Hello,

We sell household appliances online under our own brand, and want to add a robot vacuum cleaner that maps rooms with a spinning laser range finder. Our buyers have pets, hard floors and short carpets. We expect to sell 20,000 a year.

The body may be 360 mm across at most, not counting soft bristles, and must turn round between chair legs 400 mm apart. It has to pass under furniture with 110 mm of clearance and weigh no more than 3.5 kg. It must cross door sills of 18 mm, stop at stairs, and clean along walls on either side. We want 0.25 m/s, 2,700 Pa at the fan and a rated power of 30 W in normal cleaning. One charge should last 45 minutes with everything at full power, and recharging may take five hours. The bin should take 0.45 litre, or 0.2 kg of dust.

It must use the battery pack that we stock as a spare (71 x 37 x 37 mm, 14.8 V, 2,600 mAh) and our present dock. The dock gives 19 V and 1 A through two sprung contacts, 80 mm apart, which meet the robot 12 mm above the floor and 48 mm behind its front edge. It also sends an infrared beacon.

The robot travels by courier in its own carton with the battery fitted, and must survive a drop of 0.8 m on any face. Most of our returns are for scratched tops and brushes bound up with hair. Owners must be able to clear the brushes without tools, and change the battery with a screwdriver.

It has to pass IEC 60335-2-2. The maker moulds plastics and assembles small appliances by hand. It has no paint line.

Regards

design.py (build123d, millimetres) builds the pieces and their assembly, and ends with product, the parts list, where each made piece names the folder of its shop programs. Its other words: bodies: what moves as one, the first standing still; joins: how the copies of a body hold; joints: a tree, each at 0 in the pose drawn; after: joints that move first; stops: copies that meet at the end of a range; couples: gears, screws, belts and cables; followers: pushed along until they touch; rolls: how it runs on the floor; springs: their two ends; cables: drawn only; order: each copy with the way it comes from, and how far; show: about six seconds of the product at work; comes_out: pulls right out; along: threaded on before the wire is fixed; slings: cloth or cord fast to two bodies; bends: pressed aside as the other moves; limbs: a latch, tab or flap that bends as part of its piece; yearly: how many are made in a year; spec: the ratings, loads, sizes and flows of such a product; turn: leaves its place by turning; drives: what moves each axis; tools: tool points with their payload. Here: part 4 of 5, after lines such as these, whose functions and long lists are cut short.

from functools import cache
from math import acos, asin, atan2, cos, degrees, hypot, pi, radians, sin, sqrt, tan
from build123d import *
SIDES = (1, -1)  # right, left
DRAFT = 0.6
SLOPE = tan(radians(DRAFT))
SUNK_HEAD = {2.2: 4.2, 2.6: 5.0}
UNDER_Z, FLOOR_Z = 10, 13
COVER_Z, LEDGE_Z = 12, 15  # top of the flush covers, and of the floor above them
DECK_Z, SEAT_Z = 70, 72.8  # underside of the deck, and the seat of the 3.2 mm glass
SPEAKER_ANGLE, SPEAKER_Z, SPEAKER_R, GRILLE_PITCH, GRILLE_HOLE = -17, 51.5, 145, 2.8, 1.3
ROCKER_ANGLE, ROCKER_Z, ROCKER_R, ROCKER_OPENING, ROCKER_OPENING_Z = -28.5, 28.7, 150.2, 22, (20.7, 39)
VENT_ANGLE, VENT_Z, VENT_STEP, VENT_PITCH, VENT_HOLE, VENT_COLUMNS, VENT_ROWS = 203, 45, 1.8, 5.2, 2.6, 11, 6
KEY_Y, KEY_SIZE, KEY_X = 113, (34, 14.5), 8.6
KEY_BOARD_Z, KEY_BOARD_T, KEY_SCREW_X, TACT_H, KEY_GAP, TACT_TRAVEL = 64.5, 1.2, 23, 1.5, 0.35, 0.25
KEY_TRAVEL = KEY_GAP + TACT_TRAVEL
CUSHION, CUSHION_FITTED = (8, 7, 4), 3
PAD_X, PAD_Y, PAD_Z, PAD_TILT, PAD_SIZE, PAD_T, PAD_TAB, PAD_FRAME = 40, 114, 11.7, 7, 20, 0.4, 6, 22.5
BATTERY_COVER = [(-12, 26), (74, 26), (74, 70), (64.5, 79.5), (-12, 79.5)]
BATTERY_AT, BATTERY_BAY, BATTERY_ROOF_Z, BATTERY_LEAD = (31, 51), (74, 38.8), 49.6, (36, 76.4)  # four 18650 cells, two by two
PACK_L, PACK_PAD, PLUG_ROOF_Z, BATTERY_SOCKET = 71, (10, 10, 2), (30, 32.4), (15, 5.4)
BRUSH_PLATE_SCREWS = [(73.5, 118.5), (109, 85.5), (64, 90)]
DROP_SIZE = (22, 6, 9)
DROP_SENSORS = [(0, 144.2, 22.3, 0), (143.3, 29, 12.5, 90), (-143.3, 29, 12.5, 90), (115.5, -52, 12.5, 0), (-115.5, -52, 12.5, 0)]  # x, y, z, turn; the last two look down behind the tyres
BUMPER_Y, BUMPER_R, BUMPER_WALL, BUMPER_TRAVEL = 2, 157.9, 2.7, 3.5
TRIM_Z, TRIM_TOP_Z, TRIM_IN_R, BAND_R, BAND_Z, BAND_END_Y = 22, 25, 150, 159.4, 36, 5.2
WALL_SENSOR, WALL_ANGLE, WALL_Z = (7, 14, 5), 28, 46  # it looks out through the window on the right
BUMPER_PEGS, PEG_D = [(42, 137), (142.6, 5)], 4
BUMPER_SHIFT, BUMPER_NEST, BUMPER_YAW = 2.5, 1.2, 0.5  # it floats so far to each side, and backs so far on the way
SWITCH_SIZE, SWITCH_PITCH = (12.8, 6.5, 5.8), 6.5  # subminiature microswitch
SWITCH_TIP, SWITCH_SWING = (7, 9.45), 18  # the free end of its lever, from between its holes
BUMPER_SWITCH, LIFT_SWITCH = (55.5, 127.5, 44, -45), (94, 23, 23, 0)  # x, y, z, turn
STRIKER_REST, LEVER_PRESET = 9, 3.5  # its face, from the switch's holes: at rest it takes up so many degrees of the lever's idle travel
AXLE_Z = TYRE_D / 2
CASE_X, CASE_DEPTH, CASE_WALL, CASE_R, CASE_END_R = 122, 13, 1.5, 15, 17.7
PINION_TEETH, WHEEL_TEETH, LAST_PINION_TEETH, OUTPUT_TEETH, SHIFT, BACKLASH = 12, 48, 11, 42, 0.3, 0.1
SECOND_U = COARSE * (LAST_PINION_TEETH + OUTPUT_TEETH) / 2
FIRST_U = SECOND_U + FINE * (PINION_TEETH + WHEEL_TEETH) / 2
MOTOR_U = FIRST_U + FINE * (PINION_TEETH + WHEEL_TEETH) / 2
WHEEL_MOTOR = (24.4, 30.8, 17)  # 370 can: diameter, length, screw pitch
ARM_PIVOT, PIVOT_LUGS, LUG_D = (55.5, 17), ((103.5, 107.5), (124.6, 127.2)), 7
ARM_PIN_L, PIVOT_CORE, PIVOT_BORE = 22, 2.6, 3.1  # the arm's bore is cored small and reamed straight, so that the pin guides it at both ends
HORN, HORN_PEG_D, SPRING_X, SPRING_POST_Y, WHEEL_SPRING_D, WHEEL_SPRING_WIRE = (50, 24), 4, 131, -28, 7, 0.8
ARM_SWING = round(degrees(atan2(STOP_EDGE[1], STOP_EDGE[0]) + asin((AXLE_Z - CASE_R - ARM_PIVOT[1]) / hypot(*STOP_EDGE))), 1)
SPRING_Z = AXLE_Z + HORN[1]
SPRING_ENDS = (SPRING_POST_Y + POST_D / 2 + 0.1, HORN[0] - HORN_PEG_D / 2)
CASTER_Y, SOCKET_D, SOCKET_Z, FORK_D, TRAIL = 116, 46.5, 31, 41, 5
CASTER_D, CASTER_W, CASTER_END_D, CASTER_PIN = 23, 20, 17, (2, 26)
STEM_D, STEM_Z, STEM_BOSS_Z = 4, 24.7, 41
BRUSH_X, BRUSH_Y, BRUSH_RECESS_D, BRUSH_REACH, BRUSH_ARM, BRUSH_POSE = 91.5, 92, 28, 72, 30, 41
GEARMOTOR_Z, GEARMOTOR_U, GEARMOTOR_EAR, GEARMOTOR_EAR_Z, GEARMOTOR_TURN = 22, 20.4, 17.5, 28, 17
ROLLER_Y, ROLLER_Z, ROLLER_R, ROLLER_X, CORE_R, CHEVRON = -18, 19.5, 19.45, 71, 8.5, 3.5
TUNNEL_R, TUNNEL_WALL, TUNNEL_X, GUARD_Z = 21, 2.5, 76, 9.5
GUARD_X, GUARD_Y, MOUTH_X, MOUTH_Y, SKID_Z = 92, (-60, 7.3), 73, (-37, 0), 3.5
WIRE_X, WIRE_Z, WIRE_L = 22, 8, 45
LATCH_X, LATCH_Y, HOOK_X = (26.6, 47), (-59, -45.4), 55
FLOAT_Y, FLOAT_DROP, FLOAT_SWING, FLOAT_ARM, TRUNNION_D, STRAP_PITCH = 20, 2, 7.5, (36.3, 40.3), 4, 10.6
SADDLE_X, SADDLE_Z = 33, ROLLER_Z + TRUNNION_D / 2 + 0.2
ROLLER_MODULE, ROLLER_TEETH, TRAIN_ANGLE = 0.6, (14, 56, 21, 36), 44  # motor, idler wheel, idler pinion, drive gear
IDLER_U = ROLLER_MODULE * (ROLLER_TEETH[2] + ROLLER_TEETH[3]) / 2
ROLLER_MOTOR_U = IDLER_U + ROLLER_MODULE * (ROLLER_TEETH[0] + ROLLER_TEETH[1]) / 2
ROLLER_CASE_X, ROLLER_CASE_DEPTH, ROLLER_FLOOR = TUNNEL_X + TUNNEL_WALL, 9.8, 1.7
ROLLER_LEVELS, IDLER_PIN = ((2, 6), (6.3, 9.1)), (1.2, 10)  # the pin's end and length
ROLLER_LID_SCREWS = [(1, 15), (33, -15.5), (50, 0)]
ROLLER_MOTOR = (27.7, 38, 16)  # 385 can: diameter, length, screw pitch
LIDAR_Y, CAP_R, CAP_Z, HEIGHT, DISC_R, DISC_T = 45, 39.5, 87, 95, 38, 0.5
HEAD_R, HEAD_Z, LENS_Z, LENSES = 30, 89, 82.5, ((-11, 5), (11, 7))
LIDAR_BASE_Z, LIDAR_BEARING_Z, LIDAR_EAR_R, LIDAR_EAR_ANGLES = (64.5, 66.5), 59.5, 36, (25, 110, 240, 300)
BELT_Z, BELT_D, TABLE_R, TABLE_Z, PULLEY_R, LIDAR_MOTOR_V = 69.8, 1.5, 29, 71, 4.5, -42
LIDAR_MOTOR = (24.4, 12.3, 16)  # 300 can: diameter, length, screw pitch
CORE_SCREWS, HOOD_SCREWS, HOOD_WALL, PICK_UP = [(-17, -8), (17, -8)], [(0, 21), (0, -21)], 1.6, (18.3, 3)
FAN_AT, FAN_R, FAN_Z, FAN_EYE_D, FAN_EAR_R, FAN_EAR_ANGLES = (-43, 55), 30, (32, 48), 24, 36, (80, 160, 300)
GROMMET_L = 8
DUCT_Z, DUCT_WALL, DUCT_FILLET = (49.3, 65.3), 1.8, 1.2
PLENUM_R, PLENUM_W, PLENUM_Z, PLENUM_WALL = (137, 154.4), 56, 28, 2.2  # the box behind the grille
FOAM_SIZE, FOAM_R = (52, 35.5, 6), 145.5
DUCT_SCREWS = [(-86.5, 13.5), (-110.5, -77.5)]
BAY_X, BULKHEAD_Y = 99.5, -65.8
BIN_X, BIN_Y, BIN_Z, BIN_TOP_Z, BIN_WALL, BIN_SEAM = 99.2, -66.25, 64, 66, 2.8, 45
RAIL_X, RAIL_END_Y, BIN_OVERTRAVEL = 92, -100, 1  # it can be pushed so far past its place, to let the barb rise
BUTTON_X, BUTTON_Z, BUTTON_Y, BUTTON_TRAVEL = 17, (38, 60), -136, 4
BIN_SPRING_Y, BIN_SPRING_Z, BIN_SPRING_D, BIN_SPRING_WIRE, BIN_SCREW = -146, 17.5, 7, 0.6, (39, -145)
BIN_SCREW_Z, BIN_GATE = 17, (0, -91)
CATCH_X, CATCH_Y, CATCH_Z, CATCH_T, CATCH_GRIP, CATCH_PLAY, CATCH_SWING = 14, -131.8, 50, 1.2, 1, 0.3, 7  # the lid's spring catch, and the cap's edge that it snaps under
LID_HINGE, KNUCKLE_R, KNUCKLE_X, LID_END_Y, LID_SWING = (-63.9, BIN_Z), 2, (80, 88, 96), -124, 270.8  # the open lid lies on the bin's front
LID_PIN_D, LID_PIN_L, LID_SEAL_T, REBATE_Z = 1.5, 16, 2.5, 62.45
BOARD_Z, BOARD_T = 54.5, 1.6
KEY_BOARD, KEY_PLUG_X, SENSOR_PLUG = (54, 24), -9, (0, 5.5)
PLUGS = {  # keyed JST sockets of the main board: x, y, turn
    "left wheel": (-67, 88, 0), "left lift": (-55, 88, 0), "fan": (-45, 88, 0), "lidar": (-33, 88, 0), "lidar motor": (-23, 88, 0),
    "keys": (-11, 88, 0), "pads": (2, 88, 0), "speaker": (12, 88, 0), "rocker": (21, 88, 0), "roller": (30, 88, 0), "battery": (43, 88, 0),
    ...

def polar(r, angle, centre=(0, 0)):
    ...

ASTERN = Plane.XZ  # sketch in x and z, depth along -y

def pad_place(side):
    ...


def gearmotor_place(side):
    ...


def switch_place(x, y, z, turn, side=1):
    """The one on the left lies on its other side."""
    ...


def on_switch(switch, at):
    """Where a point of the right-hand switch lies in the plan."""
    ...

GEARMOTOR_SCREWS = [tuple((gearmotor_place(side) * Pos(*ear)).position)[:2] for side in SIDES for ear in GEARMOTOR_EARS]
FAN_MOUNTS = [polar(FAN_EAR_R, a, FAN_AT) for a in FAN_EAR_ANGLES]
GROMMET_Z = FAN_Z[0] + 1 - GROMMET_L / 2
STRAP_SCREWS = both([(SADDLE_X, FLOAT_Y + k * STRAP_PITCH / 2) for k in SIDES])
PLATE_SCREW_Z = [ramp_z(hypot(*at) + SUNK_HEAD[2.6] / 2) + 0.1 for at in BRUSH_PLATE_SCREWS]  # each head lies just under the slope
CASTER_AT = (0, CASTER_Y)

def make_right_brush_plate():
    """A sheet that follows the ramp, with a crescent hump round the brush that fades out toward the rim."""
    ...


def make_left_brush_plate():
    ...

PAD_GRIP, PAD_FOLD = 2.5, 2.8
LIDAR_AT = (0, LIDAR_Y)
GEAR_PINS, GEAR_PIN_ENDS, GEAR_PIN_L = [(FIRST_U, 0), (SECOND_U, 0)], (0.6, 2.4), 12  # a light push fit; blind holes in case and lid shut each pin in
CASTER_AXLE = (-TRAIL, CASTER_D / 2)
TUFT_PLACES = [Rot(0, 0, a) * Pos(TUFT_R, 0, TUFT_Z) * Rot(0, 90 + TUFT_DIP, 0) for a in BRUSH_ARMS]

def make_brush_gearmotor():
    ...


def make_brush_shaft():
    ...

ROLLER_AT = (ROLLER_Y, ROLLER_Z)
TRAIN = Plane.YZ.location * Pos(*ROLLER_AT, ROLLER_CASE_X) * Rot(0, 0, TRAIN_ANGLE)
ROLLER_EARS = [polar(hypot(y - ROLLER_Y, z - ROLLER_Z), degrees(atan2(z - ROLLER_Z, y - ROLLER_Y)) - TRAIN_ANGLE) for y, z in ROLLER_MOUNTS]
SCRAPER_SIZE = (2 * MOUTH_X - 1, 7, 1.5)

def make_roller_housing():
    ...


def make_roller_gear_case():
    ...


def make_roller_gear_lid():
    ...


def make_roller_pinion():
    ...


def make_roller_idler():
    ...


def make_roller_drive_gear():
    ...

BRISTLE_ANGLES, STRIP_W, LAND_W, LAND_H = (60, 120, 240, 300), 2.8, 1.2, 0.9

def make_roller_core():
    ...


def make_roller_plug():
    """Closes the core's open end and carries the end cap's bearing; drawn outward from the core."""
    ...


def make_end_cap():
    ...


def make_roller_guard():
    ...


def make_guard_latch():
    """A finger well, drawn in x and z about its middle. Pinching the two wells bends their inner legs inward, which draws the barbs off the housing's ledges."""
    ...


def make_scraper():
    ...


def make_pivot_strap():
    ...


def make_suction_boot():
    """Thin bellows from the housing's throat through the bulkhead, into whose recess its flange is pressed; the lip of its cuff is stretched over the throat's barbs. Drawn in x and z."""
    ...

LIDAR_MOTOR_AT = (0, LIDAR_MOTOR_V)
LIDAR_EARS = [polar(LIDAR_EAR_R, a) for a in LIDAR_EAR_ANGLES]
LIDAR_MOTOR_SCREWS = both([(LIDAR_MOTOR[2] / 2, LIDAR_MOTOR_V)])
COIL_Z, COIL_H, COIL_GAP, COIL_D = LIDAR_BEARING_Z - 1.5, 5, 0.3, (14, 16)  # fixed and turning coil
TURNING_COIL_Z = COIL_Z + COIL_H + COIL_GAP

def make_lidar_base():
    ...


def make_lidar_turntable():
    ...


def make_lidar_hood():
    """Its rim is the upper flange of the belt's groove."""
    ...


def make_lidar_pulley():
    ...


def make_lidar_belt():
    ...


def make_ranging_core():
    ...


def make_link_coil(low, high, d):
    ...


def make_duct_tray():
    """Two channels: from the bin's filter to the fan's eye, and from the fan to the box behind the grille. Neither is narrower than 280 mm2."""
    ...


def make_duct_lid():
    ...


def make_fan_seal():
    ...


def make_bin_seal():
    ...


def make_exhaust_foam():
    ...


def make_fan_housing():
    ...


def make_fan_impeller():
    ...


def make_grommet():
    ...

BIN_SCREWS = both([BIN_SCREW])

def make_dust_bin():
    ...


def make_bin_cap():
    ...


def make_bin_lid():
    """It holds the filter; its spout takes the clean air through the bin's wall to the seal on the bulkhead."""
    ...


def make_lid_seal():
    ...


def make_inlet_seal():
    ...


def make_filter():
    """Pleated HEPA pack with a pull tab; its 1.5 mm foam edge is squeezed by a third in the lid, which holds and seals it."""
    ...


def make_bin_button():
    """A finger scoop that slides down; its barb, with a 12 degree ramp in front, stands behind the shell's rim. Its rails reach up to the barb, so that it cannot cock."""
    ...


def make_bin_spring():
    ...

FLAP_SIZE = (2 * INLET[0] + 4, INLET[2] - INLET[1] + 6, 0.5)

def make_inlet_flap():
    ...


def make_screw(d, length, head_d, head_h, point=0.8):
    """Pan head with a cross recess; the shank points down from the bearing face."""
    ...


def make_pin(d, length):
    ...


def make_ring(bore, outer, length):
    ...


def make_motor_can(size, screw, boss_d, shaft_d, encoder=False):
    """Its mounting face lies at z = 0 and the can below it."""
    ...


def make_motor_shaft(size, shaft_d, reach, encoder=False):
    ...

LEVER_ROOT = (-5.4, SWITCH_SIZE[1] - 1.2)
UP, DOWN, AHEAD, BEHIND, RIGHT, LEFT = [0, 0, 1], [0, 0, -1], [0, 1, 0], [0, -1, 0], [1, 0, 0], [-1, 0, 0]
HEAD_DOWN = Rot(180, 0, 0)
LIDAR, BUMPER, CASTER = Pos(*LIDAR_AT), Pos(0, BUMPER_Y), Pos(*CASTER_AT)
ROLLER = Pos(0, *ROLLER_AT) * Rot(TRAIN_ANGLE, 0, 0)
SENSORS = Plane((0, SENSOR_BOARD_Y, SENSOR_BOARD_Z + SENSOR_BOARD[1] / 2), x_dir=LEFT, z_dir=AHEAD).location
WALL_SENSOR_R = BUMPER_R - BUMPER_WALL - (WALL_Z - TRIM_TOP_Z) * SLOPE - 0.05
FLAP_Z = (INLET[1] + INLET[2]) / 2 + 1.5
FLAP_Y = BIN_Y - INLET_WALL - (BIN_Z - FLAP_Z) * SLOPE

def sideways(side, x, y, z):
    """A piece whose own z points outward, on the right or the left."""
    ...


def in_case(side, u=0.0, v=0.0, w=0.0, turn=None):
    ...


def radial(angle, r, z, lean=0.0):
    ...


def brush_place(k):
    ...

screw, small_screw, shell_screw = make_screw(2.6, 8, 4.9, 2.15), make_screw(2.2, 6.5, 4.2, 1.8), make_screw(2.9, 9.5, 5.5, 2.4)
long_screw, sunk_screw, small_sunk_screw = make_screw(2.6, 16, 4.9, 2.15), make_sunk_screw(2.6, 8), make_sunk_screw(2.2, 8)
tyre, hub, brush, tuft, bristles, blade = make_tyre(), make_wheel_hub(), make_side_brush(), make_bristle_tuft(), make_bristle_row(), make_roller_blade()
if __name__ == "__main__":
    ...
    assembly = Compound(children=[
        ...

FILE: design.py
        Location() * make_right_brush_plate(),  # Right brush plate-1
        Location() * make_left_brush_plate(),  # Left brush plate-1
        *[Pos(side * x, y, z) * HEAD_DOWN * sunk_screw for side in SIDES for (x, y), z in zip(BRUSH_PLATE_SCREWS, PLATE_SCREW_Z)],  # Brush plate screw
        *[gearmotor_place(side) * make_brush_gearmotor() for side in SIDES],  # Brush gearmotor
        *[Pos(*at, GEARMOTOR_EAR_Z + 2) * screw for at in GEARMOTOR_SCREWS],  # Gearmotor screw
        *[brush_place(k) * make_brush_shaft() for k in range(2)],  # Brush shaft
        *[brush_place(k) * brush for k in range(2)],  # Side brush
        *[brush_place(k) * at * tuft for k in range(2) for at in TUFT_PLACES],  # Bristle tuft

        Location() * make_roller_housing(),  # Roller housing-1
        *[Pos(side * SADDLE_X, FLOAT_Y, SADDLE_Z) * Rot(0, 0, 90) * make_pivot_strap() for side in SIDES],  # Pivot strap
        *[Pos(*at, SADDLE_Z + 1) * screw for at in STRAP_SCREWS],  # Strap screw
        TRAIN * make_roller_gear_case(),  # Roller gear case-1
        *[TRAIN * Pos(*at, ROLLER_FLOOR) * screw for at in ROLLER_EARS],  # Roller case screw
        TRAIN * make_roller_gear_lid(),  # Roller gear lid-1
        *[TRAIN * Pos(*at, ROLLER_CASE_DEPTH + CASE_WALL) * small_sunk_screw for at in ROLLER_LID_SCREWS],  # Roller lid screw
        TRAIN * Pos(ROLLER_MOTOR_U, 0) * make_motor_can(ROLLER_MOTOR, 2.5, 10, 2.3),  # Roller motor-1
        TRAIN * Pos(ROLLER_MOTOR_U, 0) * Rot(0, 0, 180 / ROLLER_TEETH[0]) * make_motor_shaft(ROLLER_MOTOR, 2.3, 9.3),  # Roller rotor-1
        *[TRAIN * Pos(ROLLER_MOTOR_U, k * ROLLER_MOTOR[2] / 2, ROLLER_FLOOR) * make_screw(2.5, 5, 5, 2.1, 0.12) for k in SIDES],  # Roller motor screw
        TRAIN * Pos(ROLLER_MOTOR_U, 0) * Rot(0, 0, 180 / ROLLER_TEETH[0]) * make_roller_pinion(),  # Roller pinion-1
        TRAIN * Pos(IDLER_U, 0, IDLER_PIN[0]) * make_pin(2, IDLER_PIN[1]),  # Idler pin-1
        TRAIN * Pos(IDLER_U, 0) * make_roller_idler(),  # Roller idler-1
        TRAIN * make_roller_drive_gear(),  # Roller drive gear-1
        TRAIN * Pos(0, 0, -4) * make_ring(10, 12.9, 5),  # Drive bearing inner ring-1
        TRAIN * Pos(0, 0, -4) * make_ring(13, 19, 5),  # Drive bearing outer ring-1
        ROLLER * make_roller_core(),  # Roller core-1
        *[ROLLER * Rot(a, 0, 0) * blade for a in (0, 180)],  # Roller blade
        *[ROLLER * Rot(a, 0, 0) * bristles for a in BRISTLE_ANGLES],  # Bristle row

        sideways(-1, ROLLER_X, *ROLLER_AT) * make_roller_plug(),  # Roller plug-1
        sideways(-1, TUNNEL_X + 0.3, *ROLLER_AT) * make_ring(5, 6.9, 5),  # End bearing inner ring-1
        sideways(-1, TUNNEL_X + 0.3, *ROLLER_AT) * make_ring(7, 11, 5),  # End bearing outer ring-1
        sideways(-1, TUNNEL_X, *ROLLER_AT) * make_end_cap(),  # End cap-1
        Location() * make_roller_guard(),  # Roller guard-1
        *[Pos(0, sum(LATCH_Y) / 2) * Rot(0, 0, 90 - 90 * side) * ASTERN.location * make_guard_latch() for side in SIDES],  # Guard latch
        *[Pos(side * WIRE_X, ROLLER_Y - WIRE_L / 2, WIRE_Z) * Rot(-90, 0, 0) * make_pin(1, WIRE_L) for side in SIDES],  # Guard wire
        Pos(0, MOUTH_Y[0] + SCRAPER_SIZE[2] - 0.05, GUARD_Z - 2.1 - SCRAPER_SIZE[1] / 2) * ASTERN.location * make_scraper(),  # Scraper-1
        ASTERN.location * make_suction_boot(),  # Suction boot-1

        LIDAR * make_lidar_base(),  # Lidar base-1
        *[LIDAR * Pos(*at, LIDAR_BASE_Z[1]) * screw for at in LIDAR_EARS],  # Lidar screw
        LIDAR * Pos(0, 0, LIDAR_BEARING_Z) * make_ring(20, 23.8, 7),  # Lidar bearing inner ring-1
        LIDAR * Pos(0, 0, LIDAR_BEARING_Z) * make_ring(23.9, 32, 7),  # Lidar bearing outer ring-1
        LIDAR * make_link_coil(COIL_Z, COIL_Z + COIL_H, COIL_D[0]),  # Fixed coil-1
        LIDAR * make_link_coil(TURNING_COIL_Z, TURNING_COIL_Z + COIL_H, COIL_D[1]),  # Turning coil-1
        LIDAR * make_lidar_turntable(),  # Lidar turntable-1
        LIDAR * make_ranging_core(),  # Ranging core-1
        *[LIDAR * Pos(*at, TABLE_Z + 5.7) * small_screw for at in CORE_SCREWS],  # Ranging core screw
        LIDAR * make_lidar_hood(),  # Lidar hood-1
        *[LIDAR * Pos(*at, HEAD_Z) * small_sunk_screw for at in HOOD_SCREWS],  # Hood screw
        LIDAR * Pos(*LIDAR_MOTOR_AT, LIDAR_BASE_Z[0]) * Rot(0, 0, 90) * make_motor_can(LIDAR_MOTOR, 2, 6.2, 2),  # Lidar motor-1
        LIDAR * Pos(*LIDAR_MOTOR_AT, LIDAR_BASE_Z[0]) * make_motor_shaft(LIDAR_MOTOR, 2, 7),  # Lidar rotor-1
        *[LIDAR * Pos(*at, LIDAR_BASE_Z[1]) * make_screw(2, 4, 4, 1.6, 0.12) for at in LIDAR_MOTOR_SCREWS],  # Lidar motor screw
        LIDAR * Pos(*LIDAR_MOTOR_AT) * make_lidar_pulley(),  # Lidar pulley-1
        LIDAR * make_lidar_belt(),  # Lidar belt-1

        Location() * make_fan_housing(),  # Fan-1
        Pos(*FAN_AT) * make_fan_impeller(),  # Impeller-1
        *[Pos(*at, GROMMET_Z) * make_grommet() for at in FAN_MOUNTS],  # Fan grommet
        *[Pos(*at, GROMMET_Z) * make_ring(2.8, 4, GROMMET_L) for at in FAN_MOUNTS],  # Fan spacer
        *[Pos(*at, GROMMET_Z + GROMMET_L) * make_ring(3.2, 9, 0.8) for at in FAN_MOUNTS],  # Fan washer
        *[Pos(*at, GROMMET_Z + GROMMET_L + 0.8) * long_screw for at in FAN_MOUNTS],  # Fan screw
        Pos(0, 0, FAN_Z[1]) * make_fan_seal(),  # Fan seal-1
        Location() * make_duct_tray(),  # Duct tray-1
        Location() * make_duct_lid(),  # Duct lid-1
        *[Pos(*at, DUCT_Z[0] + DUCT_WALL) * screw for at in DUCT_SCREWS],  # Duct screw
        Pos(0, BULKHEAD_Y + 0.5) * ASTERN.location * make_bin_seal(),  # Bin seal-1
        Pos(0, BULKHEAD_Y - UNDER_Z * SLOPE) * Rot(-DRAFT, 0, 0) * ASTERN.location * make_inlet_seal(),  # Inlet seal-1
        radial(VENT_ANGLE, FOAM_R, PLENUM_Z + DUCT_WALL + FOAM_SIZE[1] / 2) * make_exhaust_foam(),  # Exhaust foam-1

        Location() * make_dust_bin(),  # Dust bin-1
        Location() * make_bin_cap(),  # Bin cap-1
        *[Pos(*at, BIN_SCREW_Z) * HEAD_DOWN * screw for at in BIN_SCREWS],  # Bin screw
        Location() * make_bin_button(),  # Bin button-1
        Pos(0, BIN_SPRING_Y, BIN_SPRING_Z) * make_bin_spring(),  # Bin spring-1
        Location() * make_bin_lid(),  # Bin lid-1
        Location() * make_filter(),  # Filter-1
        Pos(0, 0, BIN_Z - LID_SEAL_T) * make_lid_seal(),  # Lid seal-1
        *[sideways(side, KNUCKLE_X[0], *LID_HINGE) * make_pin(LID_PIN_D, LID_PIN_L) for side in SIDES],  # Lid pin
        Pos(0, FLAP_Y, FLAP_Z) * Rot(-DRAFT, 0, 0) * ASTERN.location * make_inlet_flap(),  # Inlet flap-1
    ])


# ---------------------------------------------------------------- product
BLACK, GLOSS, GREY, WHITE = "#1d1d1f plastic", "#0b0b0d plastic", "#8c8e91 plastic", "white plastic"
HANDS = ("right", "left")
WHEEL_RATIOS = (OUTPUT_TEETH / LAST_PINION_TEETH, WHEEL_TEETH / PINION_TEETH, WHEEL_TEETH / PINION_TEETH)  # 61 to 1 in all
ROLLER_RATIOS = (ROLLER_TEETH[3] / ROLLER_TEETH[2], ROLLER_TEETH[1] / ROLLER_TEETH[0])  # 6.9 to 1 in all


def made(material, finish, *names, **more):
    return {name: {"folder": name.lower().replace(" ", "_"), "material": material, "finish": finish, **more} for name in names}


def bought(what, *names, **more):
    return {name: {"bought": what, **more} for name in names}


def sunk(d, length):
    thread = {"male": True, "d": d, "pitch": -round(0.45 * d, 2), "from": [0, 0, (d - SUNK_HEAD[d]) / 2], "to": [0, 0, -length]}
    return {"finish": "blackened steel", "material": "bolt steel 23MnB4", "threads": [thread]}


def tapped(size, d, pitch):
    return [{"male": False, "d": d, "pitch": pitch, "from": [0, k * size[2] / 2, 0], "to": [0, k * size[2] / 2, -4]} for k in SIDES]


def copies(name, count, first=1):
    return [f"{name}-{k}" for k in range(first, first + count)]


def one(*names):
    return [f"{name}-1" for name in names]


def of(k, name, each=1):
    """The copies of a piece on the right (k = 0) or on the left (k = 1)."""
    return copies(name, each, 1 + k * each)


def handed(k, name):
    return f"{HANDS[k].capitalize()} {name}-1"


def put(names, way=None, travel=30, **more):
    return {"put": [names] if isinstance(names, str) else names, **({"from": way, "travel": travel} if way else {}), **more}


def hinge(name, on, moves, at, axis, **more):
    return {"name": name, "type": "hinge", "on": on, "moves": moves, "at": list(at), "axis": axis, **more}


def point(place):
    return [round(v, 3) for v in place.position]


def wheel_bodies(k):
    hand = HANDS[k]
    return {f"{hand} arm": [handed(k, "gear case"), handed(k, "gear lid"), *of(k, "Gear lid screw", 3), *of(k, "Wheel motor"), *of(k, "Wheel motor screw", 2), *of(k, "Gear pin", 2), *of(k, "Axle bush", 2)],
            f"{hand} wheel": [*of(k, "Wheel axle"), *of(k, "Output gear"), *of(k, "Wheel hub"), *of(k, "Tyre")],
            f"{hand} second gear": of(k, "Second gear"), f"{hand} first gear": of(k, "First gear"), f"{hand} rotor": [*of(k, "Wheel rotor"), *of(k, "Wheel pinion")],
            f"{hand} brush": [*of(k, "Brush shaft"), *of(k, "Side brush"), *of(k, "Bristle tuft", 3)], f"{hand} switch lever": of(k, "Bumper switch lever"),
            f"{hand} lift lever": of(k, "Lift switch lever")}


def side_joins(k):
    n, case = k + 1, handed(k, "gear case")
    return [*[[c, case, "press"] for c in of(k, "Gear pin", 2) + of(k, "Axle bush", 2)], [f"Wheel pinion-{n}", f"Wheel rotor-{n}", "press"],
            [f"Output gear-{n}", f"Wheel axle-{n}", "press"], [f"Wheel hub-{n}", f"Wheel axle-{n}", "press"], [f"Tyre-{n}", f"Wheel hub-{n}", "glue"],
            [f"Side brush-{n}", f"Brush shaft-{n}", "snap"],
            *[[f"Side brush-{n}", c, "overmould"] for c in of(k, "Bristle tuft", 3)],
            [f"Charging pad-{n}", "Chassis-1", "stake"],
            [f"Key switch-{n}", "Key board-1", "solder"], [f"Guard latch-{n}", "Roller guard-1", "weld"], [f"Guard latch-{n}", "Roller housing-1", "snap"],
            [f"Guard wire-{n}", "Roller guard-1", "glue"], [f"Roller blade-{n}", "Roller core-1", "glue"], [f"Lid pin-{n}", "Bin lid-1", "press"]]


def side_joints(k):
    hand, side, arm = HANDS[k], SIDES[k], f"{HANDS[k]} arm"
    return [hinge(arm, "frame", arm, (side * 116, *ARM_PIVOT), RIGHT, range=[0, ARM_SWING], holds_by="load", lifted=True, after={f"{hand} brush": 60}),
            hinge(f"{hand} wheel", arm, f"{hand} wheel", point(in_case(side)), LEFT),
            *[hinge(f"{hand} {name}", arm, f"{hand} {name}", point(in_case(side, u, 0, w)), LEFT) for name, u, w in (("second gear", SECOND_U, 8), ("first gear", FIRST_U, 5), ("rotor", MOTOR_U, -10))],
            hinge(f"{hand} brush", "frame", f"{hand} brush", (side * BRUSH_X, BRUSH_Y, GEARMOTOR_Z), [0, 0, side]),
            *[hinge(f"{hand} {name}", "frame", f"{hand} {name}", point(switch_place(*switch, side) * Pos(*LEVER_ROOT, SWITCH_SIZE[2] / 2)), [0, 0, -side], range=[-preset, SWITCH_SWING - preset])
              for name, switch, preset in (("switch lever", BUMPER_SWITCH, LEVER_PRESET), ("lift lever", LIFT_SWITCH, 0))]]


def wheel_couples(k):
    joints = [f"{HANDS[k]} {name}" for name in ("wheel", "second gear", "first gear", "rotor")]
    gears = [f"{name}-{k + 1}" for name in ("Output gear", "Second gear", "First gear", "Wheel pinion")]
    return [{"follows": joints[i + 1], "drive": joints[i], "ratio": -WHEEL_RATIOS[i], "between": [gears[i + 1], gears[i]]} for i in range(3)]


def wheel_steps(k):
    hand, out, inward = HANDS[k], [SIDES[k], 0, 0], [-SIDES[k], 0, 0]
    bushes = of(k, "Axle bush", 2)
    return [{"group": f"{hand} axle", "steps": [put(of(k, "Output gear")), put(of(k, "Wheel axle"), out, 35)]},
            {"group": f"{hand} wheel", "steps": [put(of(k, "Wheel hub")), put(of(k, "Tyre"), inward, 25)]},
            {"group": f"{hand} arm", "steps": [
                put(handed(k, "gear case")), put(bushes[0], inward, 15), put(bushes[1], out, 15), put(of(k, "Gear pin", 2), out, 20),
                put(of(k, "Wheel motor") + of(k, "Wheel rotor"), inward), put(of(k, "Wheel motor screw", 2), out, 20), put(of(k, "Wheel pinion"), out, 20),
                put(of(k, "First gear"), out, 20), put(of(k, "Second gear"), out, 20), put(f"@{hand} axle", out, 40),
                put(handed(k, "gear lid"), out, 15), put(of(k, "Gear lid screw", 3), out, 15), put(f"@{hand} wheel", inward, 45)]},
            put(f"@{hand} arm", UP, 80), put(of(k, "Arm pin"), out, 60),
            put(handed(k, "wheel cover"), DOWN), put(of(k, "Wheel cover screw", 2), DOWN, 15), put(of(k, "Wheel spring"), UP)]


def brush_steps(k):
    hand = HANDS[k]
    return [{"group": f"{hand} brush", "steps": [put(of(k, "Bristle tuft", 3)), put(of(k, "Side brush"), UP, 15)]}, put(f"@{hand} brush", DOWN, 20)]


def about_roller(angle):
    return [0, round(-sin(radians(angle + TRAIN_ANGLE)), 4), round(cos(radians(angle + TRAIN_ANGLE)), 4)]


PH_PITCH, XH_PITCH, EH_PITCH, ZH_PITCH, SH_PITCH = 2, 2.5, 2.5, 1.5, 1  # JST sockets


def wires(stops, ways, d, colours, across, first=None, last=None, twist=0):
    """Wires side by side through (body, point) stops; `across` is the line of the pins at the first. They fan out to the pins' pitch at both ends."""
    spots = [at for _, at in stops]
    ways = [Vector(ways[0]), *(((b - a).normalized() + (c - b).normalized()).normalized() for a, b, c in zip(spots, spots[1:], spots[2:])), Vector(ways[1]).normalized()]
    flat = [across := (across - way * across.dot(way)).normalized() for way in ways]
    pitches = [first or d + 0.2, *[d + 0.2] * (len(stops) - 2), last or d + 0.2]
    offsets = [line.rotate(Axis((0, 0, 0), way), twist * k / (len(stops) - 1)) * pitch for k, (line, way, pitch) in enumerate(zip(flat, ways, pitches))]
    rounded = lambda v: [round(c, 3) for c in v]
    return [{"d": d, "finish": f"{colour} plastic", "through": [[body, rounded(at + off * (k - (len(colours) - 1) / 2)), rounded(way)] for (body, at), way, off in zip(stops, ways, offsets)]}
            for k, colour in enumerate(colours)]


def lead(plug, d, colours, route, end, way, body="frame", side=1, pitch=PH_PITCH, **more):
    """From a socket of the main board along a route to a part's terminals, which it enters along `way`."""
    x, y, turn = PLUGS[plug]
    stops = [("frame", Vector(x + side * (len(colours) == 1) * pitch / 2, y, BOARD_Z + BOARD_T + 0.5)), *(("frame", Vector(side * u, v, z)) for u, v, z in route), (body, Vector(side * end[0], *end[1:]))]
    return wires(stops, (UP, [side * way[0], *way[1:]]), d, colours, Vector(*polar(1, turn)), pitch, **more)


POWER, SWITCHED = ("red", "black"), ("white", "white")
RIBBON = (*POWER, "yellow", "green", "blue", "white", "orange")  # supply first, then signals
KEY_LOOP = [(-6, 92, 64), (12, 93, 65), (32, 94, 66), (43, 103, 67), (42, 119, 67), (34, 122, 67), (31, 113, 67), (29, 101, 67), (18, 96.5, 67), (0, 96, 67), (-7, 97, 67)]  # 155 long: it is plugged in with the shell held up
KEY_TWIST = -90  # it lies flat again at the key board's socket
PACK_WIRES = ("red", "red", "black", "black", "yellow")  # two for each pole, and the thermistor's


def side_leads(k):
    hand, side = HANDS[k], SIDES[k]
    return [*lead(f"{hand} wheel", 1, ("orange", "blue", *RIBBON[:4]), [(71, 79, 66), (80.5, 58, 66.5), (85, 43, 62)], (86, MOTOR_U, AXLE_Z + 10), DOWN, f"{hand} arm", side),
            *lead(f"{hand} lift", 1.1, SWITCHED, [(62, 80, 67), (86, 76, 62), (95, 58, 53), (95, 36, 45.5), (95, 20, 37)], (LIFT_SWITCH[0], LIFT_SWITCH[1] - 4, LIFT_SWITCH[2] + 3.3), DOWN, side=side),
            *lead(f"{hand} brush", 1.2, POWER, [(81, 96.5, 66), (90, 96.5, 58), (84, 97, 51.5)], (75, 97, GEARMOTOR_Z + 28), LEFT, side=side, pitch=XH_PITCH),
            *lead(f"{hand} drop", 0.9, RIBBON[:3], [(76, 105, 66), (102, 99, 62), (119, 86, 59), (130, 70, 59), (139.3, 54, 52), (141, 42, 38)], (143.3, 34, DROP_SENSORS[1][2] + DROP_SIZE[2]), DOWN, side=side),
            *lead(f"{hand} rear drop", 0.9, RIBBON[:3], [(66, 94, 62), (75.5, 89.5, 61.5), (82, 76, 59), (91, 58, 57), (93.5, 40, 54), (94.5, 12, 48), (94.5, -24, 47.1), (99.5, -40, 47.1), (104, -47, 46.7), (109, -51, 38)],
                  (112, DROP_SENSORS[3][1], DROP_SENSORS[3][2] + DROP_SIZE[2]), DOWN, side=side),  # over the wheel well's wall and under the duct
            *lead(f"{hand} bumper", 1.1, SWITCHED, [(57, 115, 65), (62.3, 111.3, 59), (61.5, 111.2, 51), (57.5, 116.5, 47)], (*on_switch(BUMPER_SWITCH, (5, -4.5)), BUMPER_SWITCH[2] + 3), AHEAD, side=side),
            *lead("pads", 1.5, [POWER[1 - k]], [(2 * side + 1, 82, 65), (2 * side + 2, 77, 57), (8, 83, 47), (30, 98, 32)], point(pad_place(1) * Pos(0, 2.4 - PAD_SIZE / 2, PAD_GRIP + PAD_T)), DOWN, side=side, pitch=EH_PITCH)]


product = {
    "name": "Centek lidar robot vacuum cleaner",
    "yearly": 20000,
    "pieces": {
        **made("PC-ABS V0", "#2a2a2c plastic", "Chassis", "Battery cover"),  # flame-retardant round the cells
        **made("ABS", "#2a2a2c plastic", "Right wheel cover", "Left wheel cover", "Right brush plate", "Left brush plate", "Roller guard"),
        **made("ABS", BLACK, "Bumper trim", "Wheel hub", "Roller housing", "Roller core", "Roller plug", "End cap", "Duct tray", "Duct lid", "Lidar base", "Lidar turntable", "Bin cap", "Bin lid", "Sensor baffle"),
        **made("ABS", GLOSS, "Lidar hood"),
        **made("ABS", GREY, "Guard latch", "Bin button"),
        **made("PC-ABS", BLACK, "Upper shell", "Bumper", "Turret guard"),
        **made("PC", GLOSS, "Bumper window", "Dust bin"),
        **made("PC", "#303033 plastic", "Key pad"),
        **made("PA6-GF30", BLACK, "Right gear case", "Left gear case", "Right gear lid", "Left gear lid", "Roller gear case", "Roller gear lid"),
        **made("acetal (POM)", WHITE, "Wheel pinion", "Roller pinion", "Roller drive gear", "Lidar pulley"),
        **made("PA6", "#e6dfc8 plastic", "First gear", "Roller idler"),
        **made("sintered bronze", "bronze", "Second gear"), **made("PA6-GF30", "#e6dfc8 plastic", "Output gear"),  # the last stage bears a stalled wheel
        **made("acetal (POM)", BLACK, "Caster fork"),
        **made("PA6", "#3a3a3c plastic", "Caster roller"),
        **made("TPU", BLACK, "Side brush"),
        **made("rubber NR", "grey rubber", "Tyre"),
        **made("rubber EPDM", "black rubber", "Rub strip", "Scraper", "Inlet flap", "Roller blade"),
        **made("silicone", "black rubber", "Suction boot"),
        **made("foam", "dark grey foam", "Fan seal", "Bin seal", "Inlet seal", "Lid seal", "Exhaust foam", "Key cushion", "Battery pad"),
        **made("aluminium 5052-H32", "aluminium", "Turret disc"),
        **made("brass C260", "nickel", "Charging pad", set=True),
        **made("galvanised steel DX51D", "zinc steel", "Pivot strap"),
        **made("stainless spring steel 301", "stainless steel", "Right bumper spring", "Left bumper spring", flexible=True),
        **made("cold-heading steel C10C", "zinc steel", "Wheel axle", "Caster stem"),
        **made("stainless steel 304", "stainless steel", "Wheel spring", "Bin spring"),
        **made("FR4", "green", "Main board", "Key board", "Sensor board"),
        **bought("toughened glass 293 x 3.2, printed on the back", "Top glass", finish="#1b1c3a paint", material="glass"),
        **bought("TAPPING 2.9x9.5", "Shell screw"),
        **bought("TAPPING 2.6x8", "Board screw", "Bumper spring screw", "Spring post screw", "Gearmotor screw", "Strap screw", "Roller case screw", "Lidar screw", "Duct screw", "Bin screw"),
        **bought("TAPPING 2.6x16", "Fan screw"), **bought("TAPPING 2.2x13", "Switch screw"),
        **bought("TAPPING 2.2x6.5", "Key board screw", "Turret screw", "Ranging core screw", "Baffle screw"),
        **bought("countersunk thread-forming screw 2.6 x 8", "Battery cover screw", "Wheel cover screw", "Brush plate screw", **sunk(2.6, 8)),
        **bought("countersunk thread-forming screw 2.2 x 8", "Trim screw", "Gear lid screw", "Roller lid screw", "Hood screw", **sunk(2.2, 8)),
        # The motor screws come pre-coated with thread locker.
        **bought("ISO7045 M3x5", "Wheel motor screw"), **bought("ISO7045 M2.5x5", "Roller motor screw"), **bought("ISO7045 M2x4", "Lidar motor screw"),
        **bought(f"ISO2338 2x{GEAR_PIN_L}", "Gear pin"), **bought(f"ISO2338 3x{ARM_PIN_L}", "Arm pin"), **bought(f"ISO2338 2x{IDLER_PIN[1]}", "Idler pin"),
        **bought(f"ISO2338 {CASTER_PIN[0]}x{CASTER_PIN[1]}", "Caster pin"),
        **bought(f"steel pin {LID_PIN_D} x {LID_PIN_L}, knurled at one end", "Lid pin", finish="steel", material="mild steel S235"),
        **bought(f"ISO2338 1x{WIRE_L}", "Guard wire"), **bought("DIN6799 3.2", "Caster clip"),
        **bought("large washer DIN 9021 M3", "Spring washer", "Fan washer", finish="zinc steel", material="mild steel S235"),
        **bought("spacer sleeve 2.8 x 4 x 8", "Fan spacer", finish="zinc steel", material="mild steel S235"),
        **bought("sintered bronze bush 5 x 8 x 4", "Axle bush", finish="bronze", material="sintered bronze"),
        **bought("BEARING 6800", "Drive bearing inner ring", "Drive bearing outer ring"),
        **bought("BEARING 685", "End bearing inner ring", "End bearing outer ring"),
        **bought("BEARING 6804", "Lidar bearing inner ring", "Lidar bearing outer ring"),
        **bought("brushed motor 370, 14.4 V 3 W, 6000 rpm, with Hall encoder", "Wheel motor", finish="zinc steel", grams=56, threads=tapped(WHEEL_MOTOR, 3, 0.5)),
        **bought("brushed motor 370, 14.4 V 3 W, 6000 rpm, with Hall encoder", "Wheel rotor", finish="steel"),
        **bought("brushed motor 385, 14.4 V 8 W, 9000 rpm", "Roller motor", finish="zinc steel", grams=76, threads=tapped(ROLLER_MOTOR, 2.5, 0.45)),
        **bought("brushed motor 385, 14.4 V 8 W, 9000 rpm", "Roller rotor", finish="steel"),
        **bought("brushed motor 300, 5 V 0.4 W, 1900 rpm", "Lidar motor", finish="zinc steel", grams=22, threads=tapped(LIDAR_MOTOR, 2, 0.4)),
        **bought("brushed motor 300, 5 V 0.4 W, 1900 rpm", "Lidar rotor", finish="steel"),
        **bought("geared motor 14.4 V 1.5 W, 50 to 1, with snap shaft", "Brush gearmotor", finish="#55575a plastic", grams=56),
        **bought("geared motor 14.4 V 1.5 W, 50 to 1, with snap shaft", "Brush shaft", finish=WHITE, material="acetal (POM)", grams=3),
        **bought("brushless motor with blower fan and driver, 14.4 V 18 W, 2700 Pa", "Fan", finish=BLACK, grams=105),
        **bought("brushless motor with blower fan and driver, 14.4 V 18 W, 2700 Pa", "Impeller", finish=GREY, grams=30),
        **bought("rubber grommet 6 x 9 x 8", "Fan grommet", finish="black rubber", material="silicone"),
        **bought("Li-ion battery pack 4 x 18650, 14.8 V 2600 mAh, with protection board, thermistor and pull tab", "Battery", finish="blue plastic", grams=200),
        **bought("snap-in panel socket and keyed plug, 5 poles, 3 A each", "Battery socket", finish=WHITE, material="PA6", grams=2),
        **bought("laser triangulation ranging core 5 V 1 W, 8 m, with angle pick-up", "Ranging core", finish=BLACK, grams=18),
        **bought("rotary transformer with optical data link", "Fixed coil", "Turning coil", finish="copper", grams=4),
        **bought("round elastic belt 1.5 x 193, stretched 8%", "Lidar belt", finish="black rubber", material="rubber EPDM"),
        **bought("subminiature lever microswitch, 30 V 0.1 A", "Bumper switch", "Lift switch", finish=BLACK, grams=0.7),
        **bought("subminiature lever microswitch, 30 V 0.1 A", "Bumper switch lever", "Lift switch lever", finish="stainless steel", material="stainless spring steel 301"),
        **bought("tactile switch 5.2 x 5.2 x 1.5", "Key switch", finish="steel", grams=0.1),
        **bought("tactile switch 5.2 x 5.2 x 1.5", "Key switch dome", finish="stainless steel", material="stainless spring steel 301", flexible=True),
        **bought("rocker switch KCD11, 3 A", "Rocker switch", finish=BLACK, grams=2.5),
        **bought("infrared drop sensor module 3.3 V", "Drop sensor", finish="#2b1519 plastic", grams=2),
        **bought("infrared wall sensor module 3.3 V", "Wall sensor", finish="#2b1519 plastic", grams=1),
        **bought("speaker 20 mm, 8 ohm 1 W", "Speaker", finish=BLACK, grams=4),
        **bought("pleated HEPA filter with mesh and foam", "Filter", finish=WHITE, material="felt", grams=18),
        **bought("nylon bristle tuft with a fused end", "Bristle tuft", finish="#2c3030 plastic", material="PA6", flexible=True),
        **bought("nylon bristle strip, tufted into an ABS base", "Bristle row", finish="#77787a plastic", material="PA6"),
    },
    "bodies": {
        "frame": ["Chassis-1"],
        **wheel_bodies(0), **wheel_bodies(1),
        "caster": one("Caster fork", "Caster stem", "Caster clip", "Caster pin"),
        "caster roller": one("Caster roller"),
        "roller housing": [*one("Roller housing", "Roller gear case", "Roller gear lid", "Roller motor", "Idler pin", "Drive bearing outer ring", "End bearing outer ring", "End cap", "Roller guard", "Scraper"),
                           *copies("Roller case screw", 2), *copies("Roller lid screw", 3), *copies("Roller motor screw", 2), *copies("Guard latch", 2), *copies("Guard wire", 2)],
        "roller": [*one("Roller core", "Roller plug", "Roller drive gear", "Drive bearing inner ring", "End bearing inner ring"), *copies("Roller blade", 2), *copies("Bristle row", 4)],
        "roller idler": one("Roller idler"),
        "roller rotor": one("Roller rotor", "Roller pinion"),
        "lidar head": [*one("Lidar turntable", "Lidar bearing inner ring", "Turning coil", "Ranging core", "Lidar hood"), *copies("Ranging core screw", 2), *copies("Hood screw", 2)],
        "lidar rotor": one("Lidar rotor", "Lidar pulley"),
        "impeller": one("Impeller"),
        "bumper": [*one("Bumper", "Bumper window", "Bumper trim", "Rub strip", "Wall sensor"), *copies("Trim screw", 6)],
        "bin": [*one("Dust bin", "Bin cap", "Bin spring", "Inlet flap"), *copies("Bin screw", 2)],
        "bin button": one("Bin button"),
        "bin lid": one("Bin lid", "Filter", "Lid seal") + copies("Lid pin", 2),
        "keys": one("Key pad"),
    },
    "joins": [
        *side_joins(0), *side_joins(1),
        *[[f"{a}-1", f"{b}-1", how] for a, b, how in (
            ("Top glass", "Upper shell", "glue"), ("Turret disc", "Turret guard", "glue"), ("Bumper window", "Bumper", "glue"), ("Rub strip", "Bumper trim", "glue"),
            ("Speaker", "Chassis", "glue"), ("Rocker switch", "Chassis", "snap"), ("Exhaust foam", "Duct tray", "glue"), ("Bin seal", "Chassis", "glue"), ("Fan seal", "Fan", "glue"),
            ("Suction boot", "Chassis", "press"), ("Duct lid", "Duct tray", "weld"), ("Caster stem", "Caster fork", "press"), ("Caster pin", "Caster fork", "snap"), ("Caster clip", "Caster stem", "snap"),
            ("Idler pin", "Roller gear case", "press"), ("Drive bearing outer ring", "Roller gear case", "glue"), ("Drive bearing inner ring", "Roller drive gear", "press"),
            ("End bearing outer ring", "End cap", "glue"), ("End bearing inner ring", "Roller plug", "glue"), ("Roller plug", "Roller core", "glue"), ("Roller pinion", "Roller rotor", "press"),
            ("Roller guard", "Roller housing", "snap"), ("Scraper", "Roller guard", "glue"),
            ("Lidar bearing outer ring", "Lidar base", "glue"), ("Lidar bearing inner ring", "Lidar turntable", "glue"), ("Fixed coil", "Lidar base", "glue"), ("Turning coil", "Lidar turntable", "glue"),
            ("Lidar pulley", "Lidar rotor", "press"), ("Filter", "Bin lid", "press"), ("Inlet flap", "Dust bin", "glue"),
            ("Inlet seal", "Chassis", "glue"), ("Lid seal", "Bin lid", "glue"), ("Key cushion", "Key board", "glue"), ("Battery socket", "Chassis", "snap"), ("Wall sensor", "Bumper", "glue"))],
        *[[c, "Battery-1", "glue"] for c in copies("Battery pad", 2)],
        *[[c, "Chassis-1", "glue"] for c in copies("Drop sensor", 5)],
        *[[c, "Roller core-1", "glue"] for c in copies("Bristle row", 4)],  # solvent-bonded in their channels
        *[[c, "Fan-1", "press"] for c in copies("Fan grommet", 3)],  # buttoned into the ears
        *[[f"Fan spacer-{n}", f"Fan grommet-{n}", "press"] for n in (1, 2, 3)],
    ],
    "joints": [
        *side_joints(0), *side_joints(1),
        hinge("caster swivel", "frame", "caster", (*CASTER_AT, STEM_BOSS_Z - 5), UP),
        hinge("caster roller", "caster", "caster roller", (0, CASTER_Y - TRAIL, CASTER_AXLE[1]), LEFT),
        hinge("roller float", "frame", "roller housing", (0, FLOAT_Y, ROLLER_Z), LEFT, range=[-FLOAT_DROP, FLOAT_SWING], holds_by="load", lifted=True),
        hinge("roller", "roller housing", "roller", (0, *ROLLER_AT), LEFT),
        hinge("roller idler", "roller housing", "roller idler", point(TRAIN * Pos(IDLER_U, 0, 5)), LEFT),
        hinge("roller rotor", "roller housing", "roller rotor", point(TRAIN * Pos(ROLLER_MOTOR_U, 0, -10)), LEFT),
        hinge("lidar", "frame", "lidar head", (*LIDAR_AT, LIDAR_BEARING_Z + 3.5), UP),
        hinge("lidar rotor", "frame", "lidar rotor", (0, LIDAR_Y + LIDAR_MOTOR_V, LIDAR_BASE_Z[0] - 5), UP),
        hinge("fan", "frame", "impeller", (*FAN_AT, FAN_Z[0] - 5), UP),
        # The bumper floats in its plane: it backs, yaws and shifts to either side. The shift has no joint of its own
        {"name": "bumper", "type": "turn-slide", "on": "frame", "moves": "bumper", "at": [0, BUMPER_PEGS[0][1], TRIM_TOP_Z], "axis": BEHIND, "about": UP,
         "range": {"slide": [0, BUMPER_TRAVEL], "turn": [-BUMPER_YAW, BUMPER_YAW]}, "after": {"bumper.slide": BUMPER_TRAVEL / 2}},
        {"name": "bin", "type": "slide", "on": "frame", "moves": "bin", "at": [0, RAIL_END_Y, COVER_Z], "axis": BEHIND, "range": [0, 160], "comes_out": True, "after": {"bin button": BUTTON_TRAVEL}},
        {"name": "bin button", "type": "slide", "on": "bin", "moves": "bin button", "at": [0, BIN_SPRING_Y, sum(BUTTON_Z) / 2], "axis": DOWN, "range": [0, BUTTON_TRAVEL]},
        {"name": "keys", "type": "slide", "on": "frame", "moves": "keys", "at": [0, KEY_Y, SEAT_Z - 1], "axis": DOWN, "range": [0, KEY_TRAVEL]},  # it rocks onto one switch or the other
        hinge("bin lid", "bin", "bin lid", (0, *LID_HINGE), LEFT, range=[0, LID_SWING], holds_by=one("Bin lid", "Bin cap"), after={"bin button": BUTTON_TRAVEL, "bin": 160, "lid catch": CATCH_SWING}),
    ],
    "limbs": [{"name": "inlet flap", "of": "Inlet flap-1", "box": [[-50, -20, -1], [50, FLAP_SIZE[1] / 2 - 4.5, 2]], "at": [0, FLAP_Y - FLAP_SIZE[2], FLAP_Z + FLAP_SIZE[1] / 2 - 4.5], "axis": LEFT, "range": [0, 70]},
              {"name": "lid catch", "of": "Bin lid-1", "box": [[-CATCH_X - 1, CATCH_Y - 3, CATCH_Z + 2], [CATCH_X + 1, CATCH_Y + 4.6, BIN_TOP_Z + 1]], "at": [0, CATCH_Y + 3.2, CATCH_Z + 2], "axis": LEFT,
               "range": [0, CATCH_SWING]}],

    "stops": [
        *[{"joint": f"{HANDS[k]} arm", "at": at, "between": [handed(k, "gear case"), stop]} for k in range(2) for at, stop in ((0, "Upper shell-1"), (ARM_SWING, "Chassis-1"))],
        {"joint": "roller float", "at": -FLOAT_DROP, "between": one("Roller housing", "Chassis")}, {"joint": "roller float", "at": FLOAT_SWING, "between": one("Roller housing", "Upper shell")},
        *[{"joint": "bumper.slide", "at": at, "between": one("Bumper trim", "Chassis")} for at in (0, BUMPER_TRAVEL)],
        {"joint": "bin button", "at": 0, "between": one("Bin button", "Bin cap")}, {"joint": "bin button", "at": BUTTON_TRAVEL, "between": one("Bin button", "Dust bin")},
        {"joint": "keys", "at": 0, "between": one("Key pad", "Upper shell")}, {"joint": "keys", "at": KEY_TRAVEL, "between": one("Key pad", "Key switch")},
        {"joint": "bin lid", "at": 0, "between": one("Bin lid", "Dust bin")},
    ],
    "couples": [  # the gears' teeth and pins are greased before the lids go on
        *wheel_couples(0), *wheel_couples(1),
        {"follows": "roller idler", "drive": "roller", "ratio": -ROLLER_RATIOS[0], "between": one("Roller idler", "Roller drive gear")},
        {"follows": "roller rotor", "drive": "roller idler", "ratio": -ROLLER_RATIOS[1], "between": one("Roller pinion", "Roller idler")},
        {"follows": "lidar rotor", "drive": "lidar", "between": one("Lidar pulley", "Lidar turntable"), "belt": "Lidar belt-1"},
    ],
    "springs": [
        *[{"copy": f"Wheel spring-{k + 1}", "from": ["frame", [side * SPRING_X, SPRING_ENDS[0], SPRING_Z]], "to": [f"{HANDS[k]} arm", [side * SPRING_X, SPRING_ENDS[1], SPRING_Z]]} for k, side in enumerate(SIDES)],
        {"copy": "Key cushion-1", "from": ["frame", [0, KEY_Y, KEY_BOARD_Z + KEY_BOARD_T]], "to": ["keys", [0, KEY_Y, KEY_BOARD_Z + KEY_BOARD_T + CUSHION_FITTED]]},
        {"copy": "Bin spring-1", "from": ["bin", [0, BIN_SPRING_Y, BIN_SPRING_Z]], "to": ["bin button", [0, BIN_SPRING_Y, BUTTON_Z[0]]]},
    ],
    "followers": [*[{"joint": f"{HANDS[k]} switch lever", "between": [*of(k, "Bumper switch lever"), "Bumper-1"], "toward": -1} for k in range(2)],
                  *[{"joint": f"{HANDS[k]} lift lever", "between": of(k, "Lift switch lever") + of(k, "Wheel motor"), "toward": -1} for k in range(2)]],  # struck by the motor's can in the last third of the wheel's drop
    "bends": [*[[handed(k, "bumper spring"), "Bumper-1"] for k in range(2)], *[[c, "Key pad-1"] for c in copies("Key switch dome", 2)]],
    "slings": [["Suction boot-1", "frame", "roller housing"]],
    "drives": [
        *[{"joint": f"{HANDS[k]} wheel", "by": of(k, "Wheel motor") + of(k, "Wheel rotor"), "rated": 0.22, "peak": 0.8, "speed": 490} for k in range(2)],
        *[{"joint": f"{HANDS[k]} brush", "by": of(k, "Brush gearmotor") + of(k, "Brush shaft"), "rated": 0.04, "peak": 0.15, "speed": 900} for k in range(2)],
        {"joint": "roller", "by": one("Roller motor", "Roller rotor"), "rated": 0.04, "peak": 0.25, "speed": 7800},
        {"joint": "lidar", "by": one("Lidar motor", "Lidar rotor"), "rated": 0.004, "peak": 0.012, "speed": 1900},
        {"joint": "fan", "by": one("Fan", "Impeller"), "rated": 0.005, "peak": 0.012, "speed": 150000},
    ],
    "tools": [{"on": "Dust bin-1", "at": [0, -100, 25], "payload_kg": 0.2}],
    "rolls": {"along": AHEAD, "wheels": [["right wheel", "Tyre-1"], ["left wheel", "Tyre-2"], ["caster roller", "Caster roller-1"]]},
    # Rails: 19 V 1 A from the dock through the pads, a fuse and a diode to the CN3704 charger, which needs no processor: 0.74 A, 16.8 V within 1%, a trickle for a flat pack, and a stop by its thermistor.
    #   14.8 V from the pack, 2.7 A running and 7 A for a moment, through doubled poles, a slow 5 A fuse and a MOSFET that the rocker switches, which cuts every drive.
    #   5 V 1.5 A from the step-down converter, which pack or dock feeds through a diode each; 3.3 V 0.1 A from it for processor, gyroscope and keys. The processor measures the volts of dock and pack.
    #   When it sleeps it switches off the running rails: 5 V, and 3.3 V 0.3 A from a second regulator.
    # 14.8 V: each wheel motor, 1.2 A peak, by its DRV8870 bridge and the "wheel" lead, which also brings its Hall encoder's two signals; roller motor, 2 A peak,
    #   and brush motors, 0.5 A peak, each by a DRV8870 bridge too, which can short the motor to brake it, and the "roller" or "brush" lead; fan, 1.3 A, with its own driver, by the "fan" lead (supply, PWM, tacho). In normal cleaning the PWM holds it at three quarters of its speed.
    #   The processor reads a shunt in each of these five brushed motors, stops one that stalls, and ramps the wheels at 0.5 m/s2, which keeps the caster down with a full bin. In reverse they run at 0.15 m/s at most.
    # 5 V, running: the mapping module (Linux, 256 MB, Wi-Fi); lidar motor by a MOSFET and the "lidar motor" lead; ranging core by the "lidar" lead and the rotary transformer; speaker by the amplifier and its lead.
    # 3.3 V, on processor inputs: lift and bumper switches, five drop sensors, wall sensor, key board and sensor board, each by the lead of its name. No joint has a mechanical brake.
    #   A lift switch brakes roller and side brushes at once, and stops the wheels once it has been struck for a second: on a sill the wheels' torque can push the arms down for a moment.
    "cables": [
        *side_leads(0), *side_leads(1),
        *lead("battery", 1.6, PACK_WIRES, [(41.5, 82, 63), (39, 76, 56.5), (*BATTERY_LEAD, 42)], (*BATTERY_LEAD, PLUG_ROOF_Z[1] + 1), DOWN, pitch=XH_PITCH, last=XH_PITCH),
        *wires([("frame", Vector(BATTERY_LEAD[0], y, z)) for y, z in ((BATTERY_LEAD[1], PLUG_ROOF_Z[0] - 7.5), (73.5, 17), (67.8, 16.6))], (DOWN, BEHIND), 1.6, PACK_WIRES, Vector(RIGHT), XH_PITCH),
        *lead("roller", 1.6, POWER, [(35, 80, 66), (44, 60, 65), (41, 36, 64), (31, 22, 57)], (ROLLER_CASE_X - ROLLER_MOTOR[1] - 1, 17.2, 53.5), RIGHT, "roller housing", pitch=XH_PITCH),
        *lead("rocker", 1.1, SWITCHED, [(28, 80, 66), (60, 68, 66.5), (92, 32, 63), (94.5, -30, 58), (106, -52, 50), (110, -59, 35)], (*polar(ROCKER_R - 15, ROCKER_ANGLE), ROCKER_Z + 2), [0.87, -0.48, 0]),
        *lead("speaker", 1.1, POWER, [(20, 80, 67), (58, 64, 68), (89, 30, 67.5), (95, -30, 65), (112, -48, 61), (130, -52, 55)], (139.5, -49.6, SPEAKER_Z), [0.9, 0.3, -0.3]),
        *lead("fan", 1.1, RIBBON[:4], [(-52, 82, 66), (-62, 80.5, 59), (-64, 80.5, 40), (-63, 78, 23)], (-55, 71, FAN_Z[0] - 15.8), [0.55, -0.75, -0.3]),
        *lead("lidar", 0.8, RIBBON[:4], [(-29, 81, 65), (-21, 71, 59), (-13, 58, 54.6), (-4.5, LIDAR_Y + 5, 53.5)], (0, LIDAR_Y, COIL_Z), UP, pitch=ZH_PITCH),
        *wires([("lidar head", Vector(0, LIDAR_Y - 5, z)) for z in (TURNING_COIL_Z + COIL_H, TABLE_Z + 4.5)], (UP, UP), 1, POWER, Vector(RIGHT)),
        *lead("lidar motor", 1.1, POWER, [(-22, 81, 64), (-21.5, 68, 56), (-21, 45, 55), (-9, 24, 52)], (0, LIDAR_Y + LIDAR_MOTOR_V + 9.5, LIDAR_BASE_Z[0] - LIDAR_MOTOR[1] - 1), BEHIND, pitch=ZH_PITCH),
        *lead("keys", 0.8, RIBBON[:5], KEY_LOOP, (KEY_PLUG_X, KEY_Y - KEY_BOARD[1] / 2 + 1, KEY_BOARD_Z + KEY_BOARD_T + 1), AHEAD, last=SH_PITCH, twist=KEY_TWIST),
        *lead("sensors", 0.8, RIBBON, [(0, 133, 65), (0, 143, 65), (0, 148.5, 60)], point(SENSORS * Pos(*SENSOR_PLUG, BOARD_T + 0.5)), BEHIND, last=PH_PITCH),
        *lead("wall", 0.9, RIBBON[:3], [(53, 102, 65.5), (70, 100.5, 68), (98, 84, 66), (113, 67, 62), (121, 67.5, 50)], point(BUMPER * Pos(*polar(WALL_SENSOR_R - WALL_SENSOR[2], WALL_ANGLE), WALL_Z)),
              [*polar(1, WALL_ANGLE), 0], "bumper"),
        *lead("front drop", 0.9, RIBBON[:3], [(37, 135, 65), (38, 141, 56), (35, 144, 44), (27, 146.5, 38.7), (13, 146.5, 38.3)], (5, DROP_SENSORS[0][1] + 1, DROP_SENSORS[0][2] + DROP_SIZE[2]), DOWN),
    ],
    "order": [
        put("Chassis-1"), put(copies("Charging pad", 2), [round(-v, 4) for v in Plane(pad_place(1)).z_dir], 15), put(copies("Drop sensor", 5), UP, 70), put("Battery socket-1", UP, 50),
        {"group": "caster roller", "steps": [put("Caster pin-1"), put("Caster roller-1", RIGHT, 30)]},
        {"group": "caster", "steps": [put("Caster fork-1"), put("Caster stem-1", DOWN, 45), put("@caster roller", DOWN)]},
        put("@caster", DOWN, 45), put("Caster clip-1", path=[[-8, 0, 0], [0, 0, 40]]),
        *wheel_steps(0), *wheel_steps(1),
        put(copies("Spring washer", 2), UP, 15), put(copies("Spring post screw", 2), UP, 20), *[put(of(k, "Lift switch") + of(k, "Lift switch lever"), UP, 50) for k in range(2)],
        put(copies("Switch screw", 2), UP, 60),
        *[put(of(k, "Brush gearmotor") + of(k, "Brush shaft"), UP, 75) for k in range(2)], put(copies("Gearmotor screw", 4), UP, 60),
        {"group": "end cap", "steps": [put("End cap-1"), put(one("End bearing outer ring", "End bearing inner ring"), RIGHT, 15)]},
        {"group": "roller", "steps": [put("Roller core-1"), *[put(c, about_roller(a), 15) for c, a in zip(copies("Roller blade", 2) + copies("Bristle row", 4), (0, 180, *BRISTLE_ANGLES))],
                                      put("Roller plug-1", LEFT, 15), put("@end cap", LEFT, 15)]},
        {"group": "roller drive", "steps": [
            put("Roller gear case-1"), put(one("Drive bearing outer ring", "Drive bearing inner ring"), LEFT, 15), put("Idler pin-1", RIGHT, 20),
            put(one("Roller motor", "Roller rotor"), LEFT, 20), put(copies("Roller motor screw", 2), RIGHT, 20), put("Roller drive gear-1", RIGHT, 20),
            put("Roller pinion-1", RIGHT, 15), put("Roller idler-1", RIGHT, 15), put("Roller gear lid-1", RIGHT, 15), put(copies("Roller lid screw", 3), RIGHT, 15)]},
        {"group": "roller module", "steps": [put("Roller housing-1"), put("@roller drive", RIGHT, 45), put(copies("Roller case screw", 2), RIGHT, 25)]},
        put("@roller module", UP, 80), put(copies("Pivot strap", 2), UP, 60), put(copies("Strap screw", 4), UP, 60), put("Suction boot-1", BEHIND, 100),
        {"group": "fan", "steps": [put(one("Fan", "Impeller")), put(copies("Fan grommet", 3), UP, 25), put(copies("Fan spacer", 3), UP, 25), put("Fan seal-1", UP, 10)]},
        put("@fan", UP, 60), put(copies("Fan washer", 3), UP, 40), put(copies("Fan screw", 3), UP, 50),
        {"group": "duct", "steps": [put("Duct tray-1"), put("Exhaust foam-1", UP, 40), put("Duct lid-1", UP, 10)]},
        put("@duct", UP, 45), put(copies("Duct screw", 2), UP), put(one("Bin seal", "Inlet seal"), BEHIND, 100),
        put("Speaker-1", [*polar(1, SPEAKER_ANGLE), 0], 20), put("Rocker switch-1", [*polar(1, ROCKER_ANGLE), 0]),
        {"group": "trim", "steps": [put("Bumper trim-1"), put("Rub strip-1", AHEAD, 160)]}, put("@trim", UP, 60),
        put([handed(k, "bumper spring") for k in range(2)], UP, 50), put(copies("Bumper spring screw", 2), UP, 50),
        *[put(of(k, "Bumper switch") + of(k, "Bumper switch lever"), UP) for k in range(2)],
        {"group": "sensors", "steps": [put("Sensor board-1"), put("Sensor baffle-1", AHEAD, 15), put(copies("Baffle screw", 2), BEHIND, 15)]},
        put(copies("Switch screw", 2, 3), UP, 45), put("@sensors", UP, 35), put("Main board-1", UP, 25), put(copies("Board screw", 4), UP),
        {"group": "lidar head", "steps": [put("Lidar turntable-1"), put("Turning coil-1", UP, 15), put("Ranging core-1", UP, 15), put(copies("Ranging core screw", 2), UP, 20)]},
        {"group": "lidar", "steps": [put("Lidar base-1"), put("Fixed coil-1", UP, 15), put(one("Lidar bearing outer ring", "Lidar bearing inner ring"), UP, 15),
                                     put(one("Lidar motor", "Lidar rotor"), DOWN, 15), put(copies("Lidar motor screw", 2), UP, 15), put("Lidar pulley-1", UP, 15), put("@lidar head", UP, 20)]},
        put("@lidar", UP), put(copies("Lidar screw", 4), UP),
        put("Lidar belt-1", in_place="wound"),  # an endless belt, stretched over the pulleys
        put("Lidar hood-1", UP, 25), put(copies("Hood screw", 2), UP, 15),
        {"group": "bumper", "steps": [put("Bumper-1"), put("Bumper window-1", AHEAD, 160), put("Wall sensor-1", [*polar(-1, WALL_ANGLE), 0], 15)]}, put("@bumper", UP, 75), put(copies("Trim screw", 6), DOWN, 25),
        {"group": "bin lid", "steps": [put("Bin lid-1"), put("Lid seal-1", DOWN, 25), put("Filter-1", DOWN, 15)]},
        {"group": "bin", "steps": [put("Dust bin-1"), put("Inlet flap-1", path=[[0, -8, 0], [0, 0, 50]]), put("Bin spring-1", UP, 55), put("Bin button-1", UP, 45), put("Bin cap-1", UP, 55),
                                   put(copies("Bin screw", 2), DOWN, 15), put("@bin lid", UP), put("Lid pin-1", RIGHT, 30), put("Lid pin-2", LEFT, 30)]},
        put("@bin", BEHIND, 100),
        {"group": "key board", "steps": [put("Key board-1"), *[put(of(k, "Key switch") + of(k, "Key switch dome"), UP, 10) for k in range(2)], put("Key cushion-1", UP, 10)]},
        {"group": "shell", "steps": [put("Upper shell-1"), put("Turret guard-1", UP, 15), put(copies("Turret screw", 3), DOWN, 70), put("Turret disc-1", UP, 10),
                                     put("Key pad-1", DOWN, 65), put("@key board", DOWN, 60), put(copies("Key board screw", 2), DOWN, 65)]},
        put("@shell", UP, 80), put(copies("Shell screw", 8), DOWN, 65), put("Top glass-1", UP),
        {"group": "battery", "steps": [put("Battery-1"), put("Battery pad-1", RIGHT, 10), put("Battery pad-2", LEFT, 10)]},
        put("@battery", DOWN, 55), put("Battery cover-1", turn={"at": [0, BATTERY_COVER[0][1], UNDER_Z + 0.5], "axis": LEFT, "angle": 18}, path=[[0, 1.7, -0.45], [0, 0, -20]]),
        put(copies("Battery cover screw", 2), DOWN, 20),
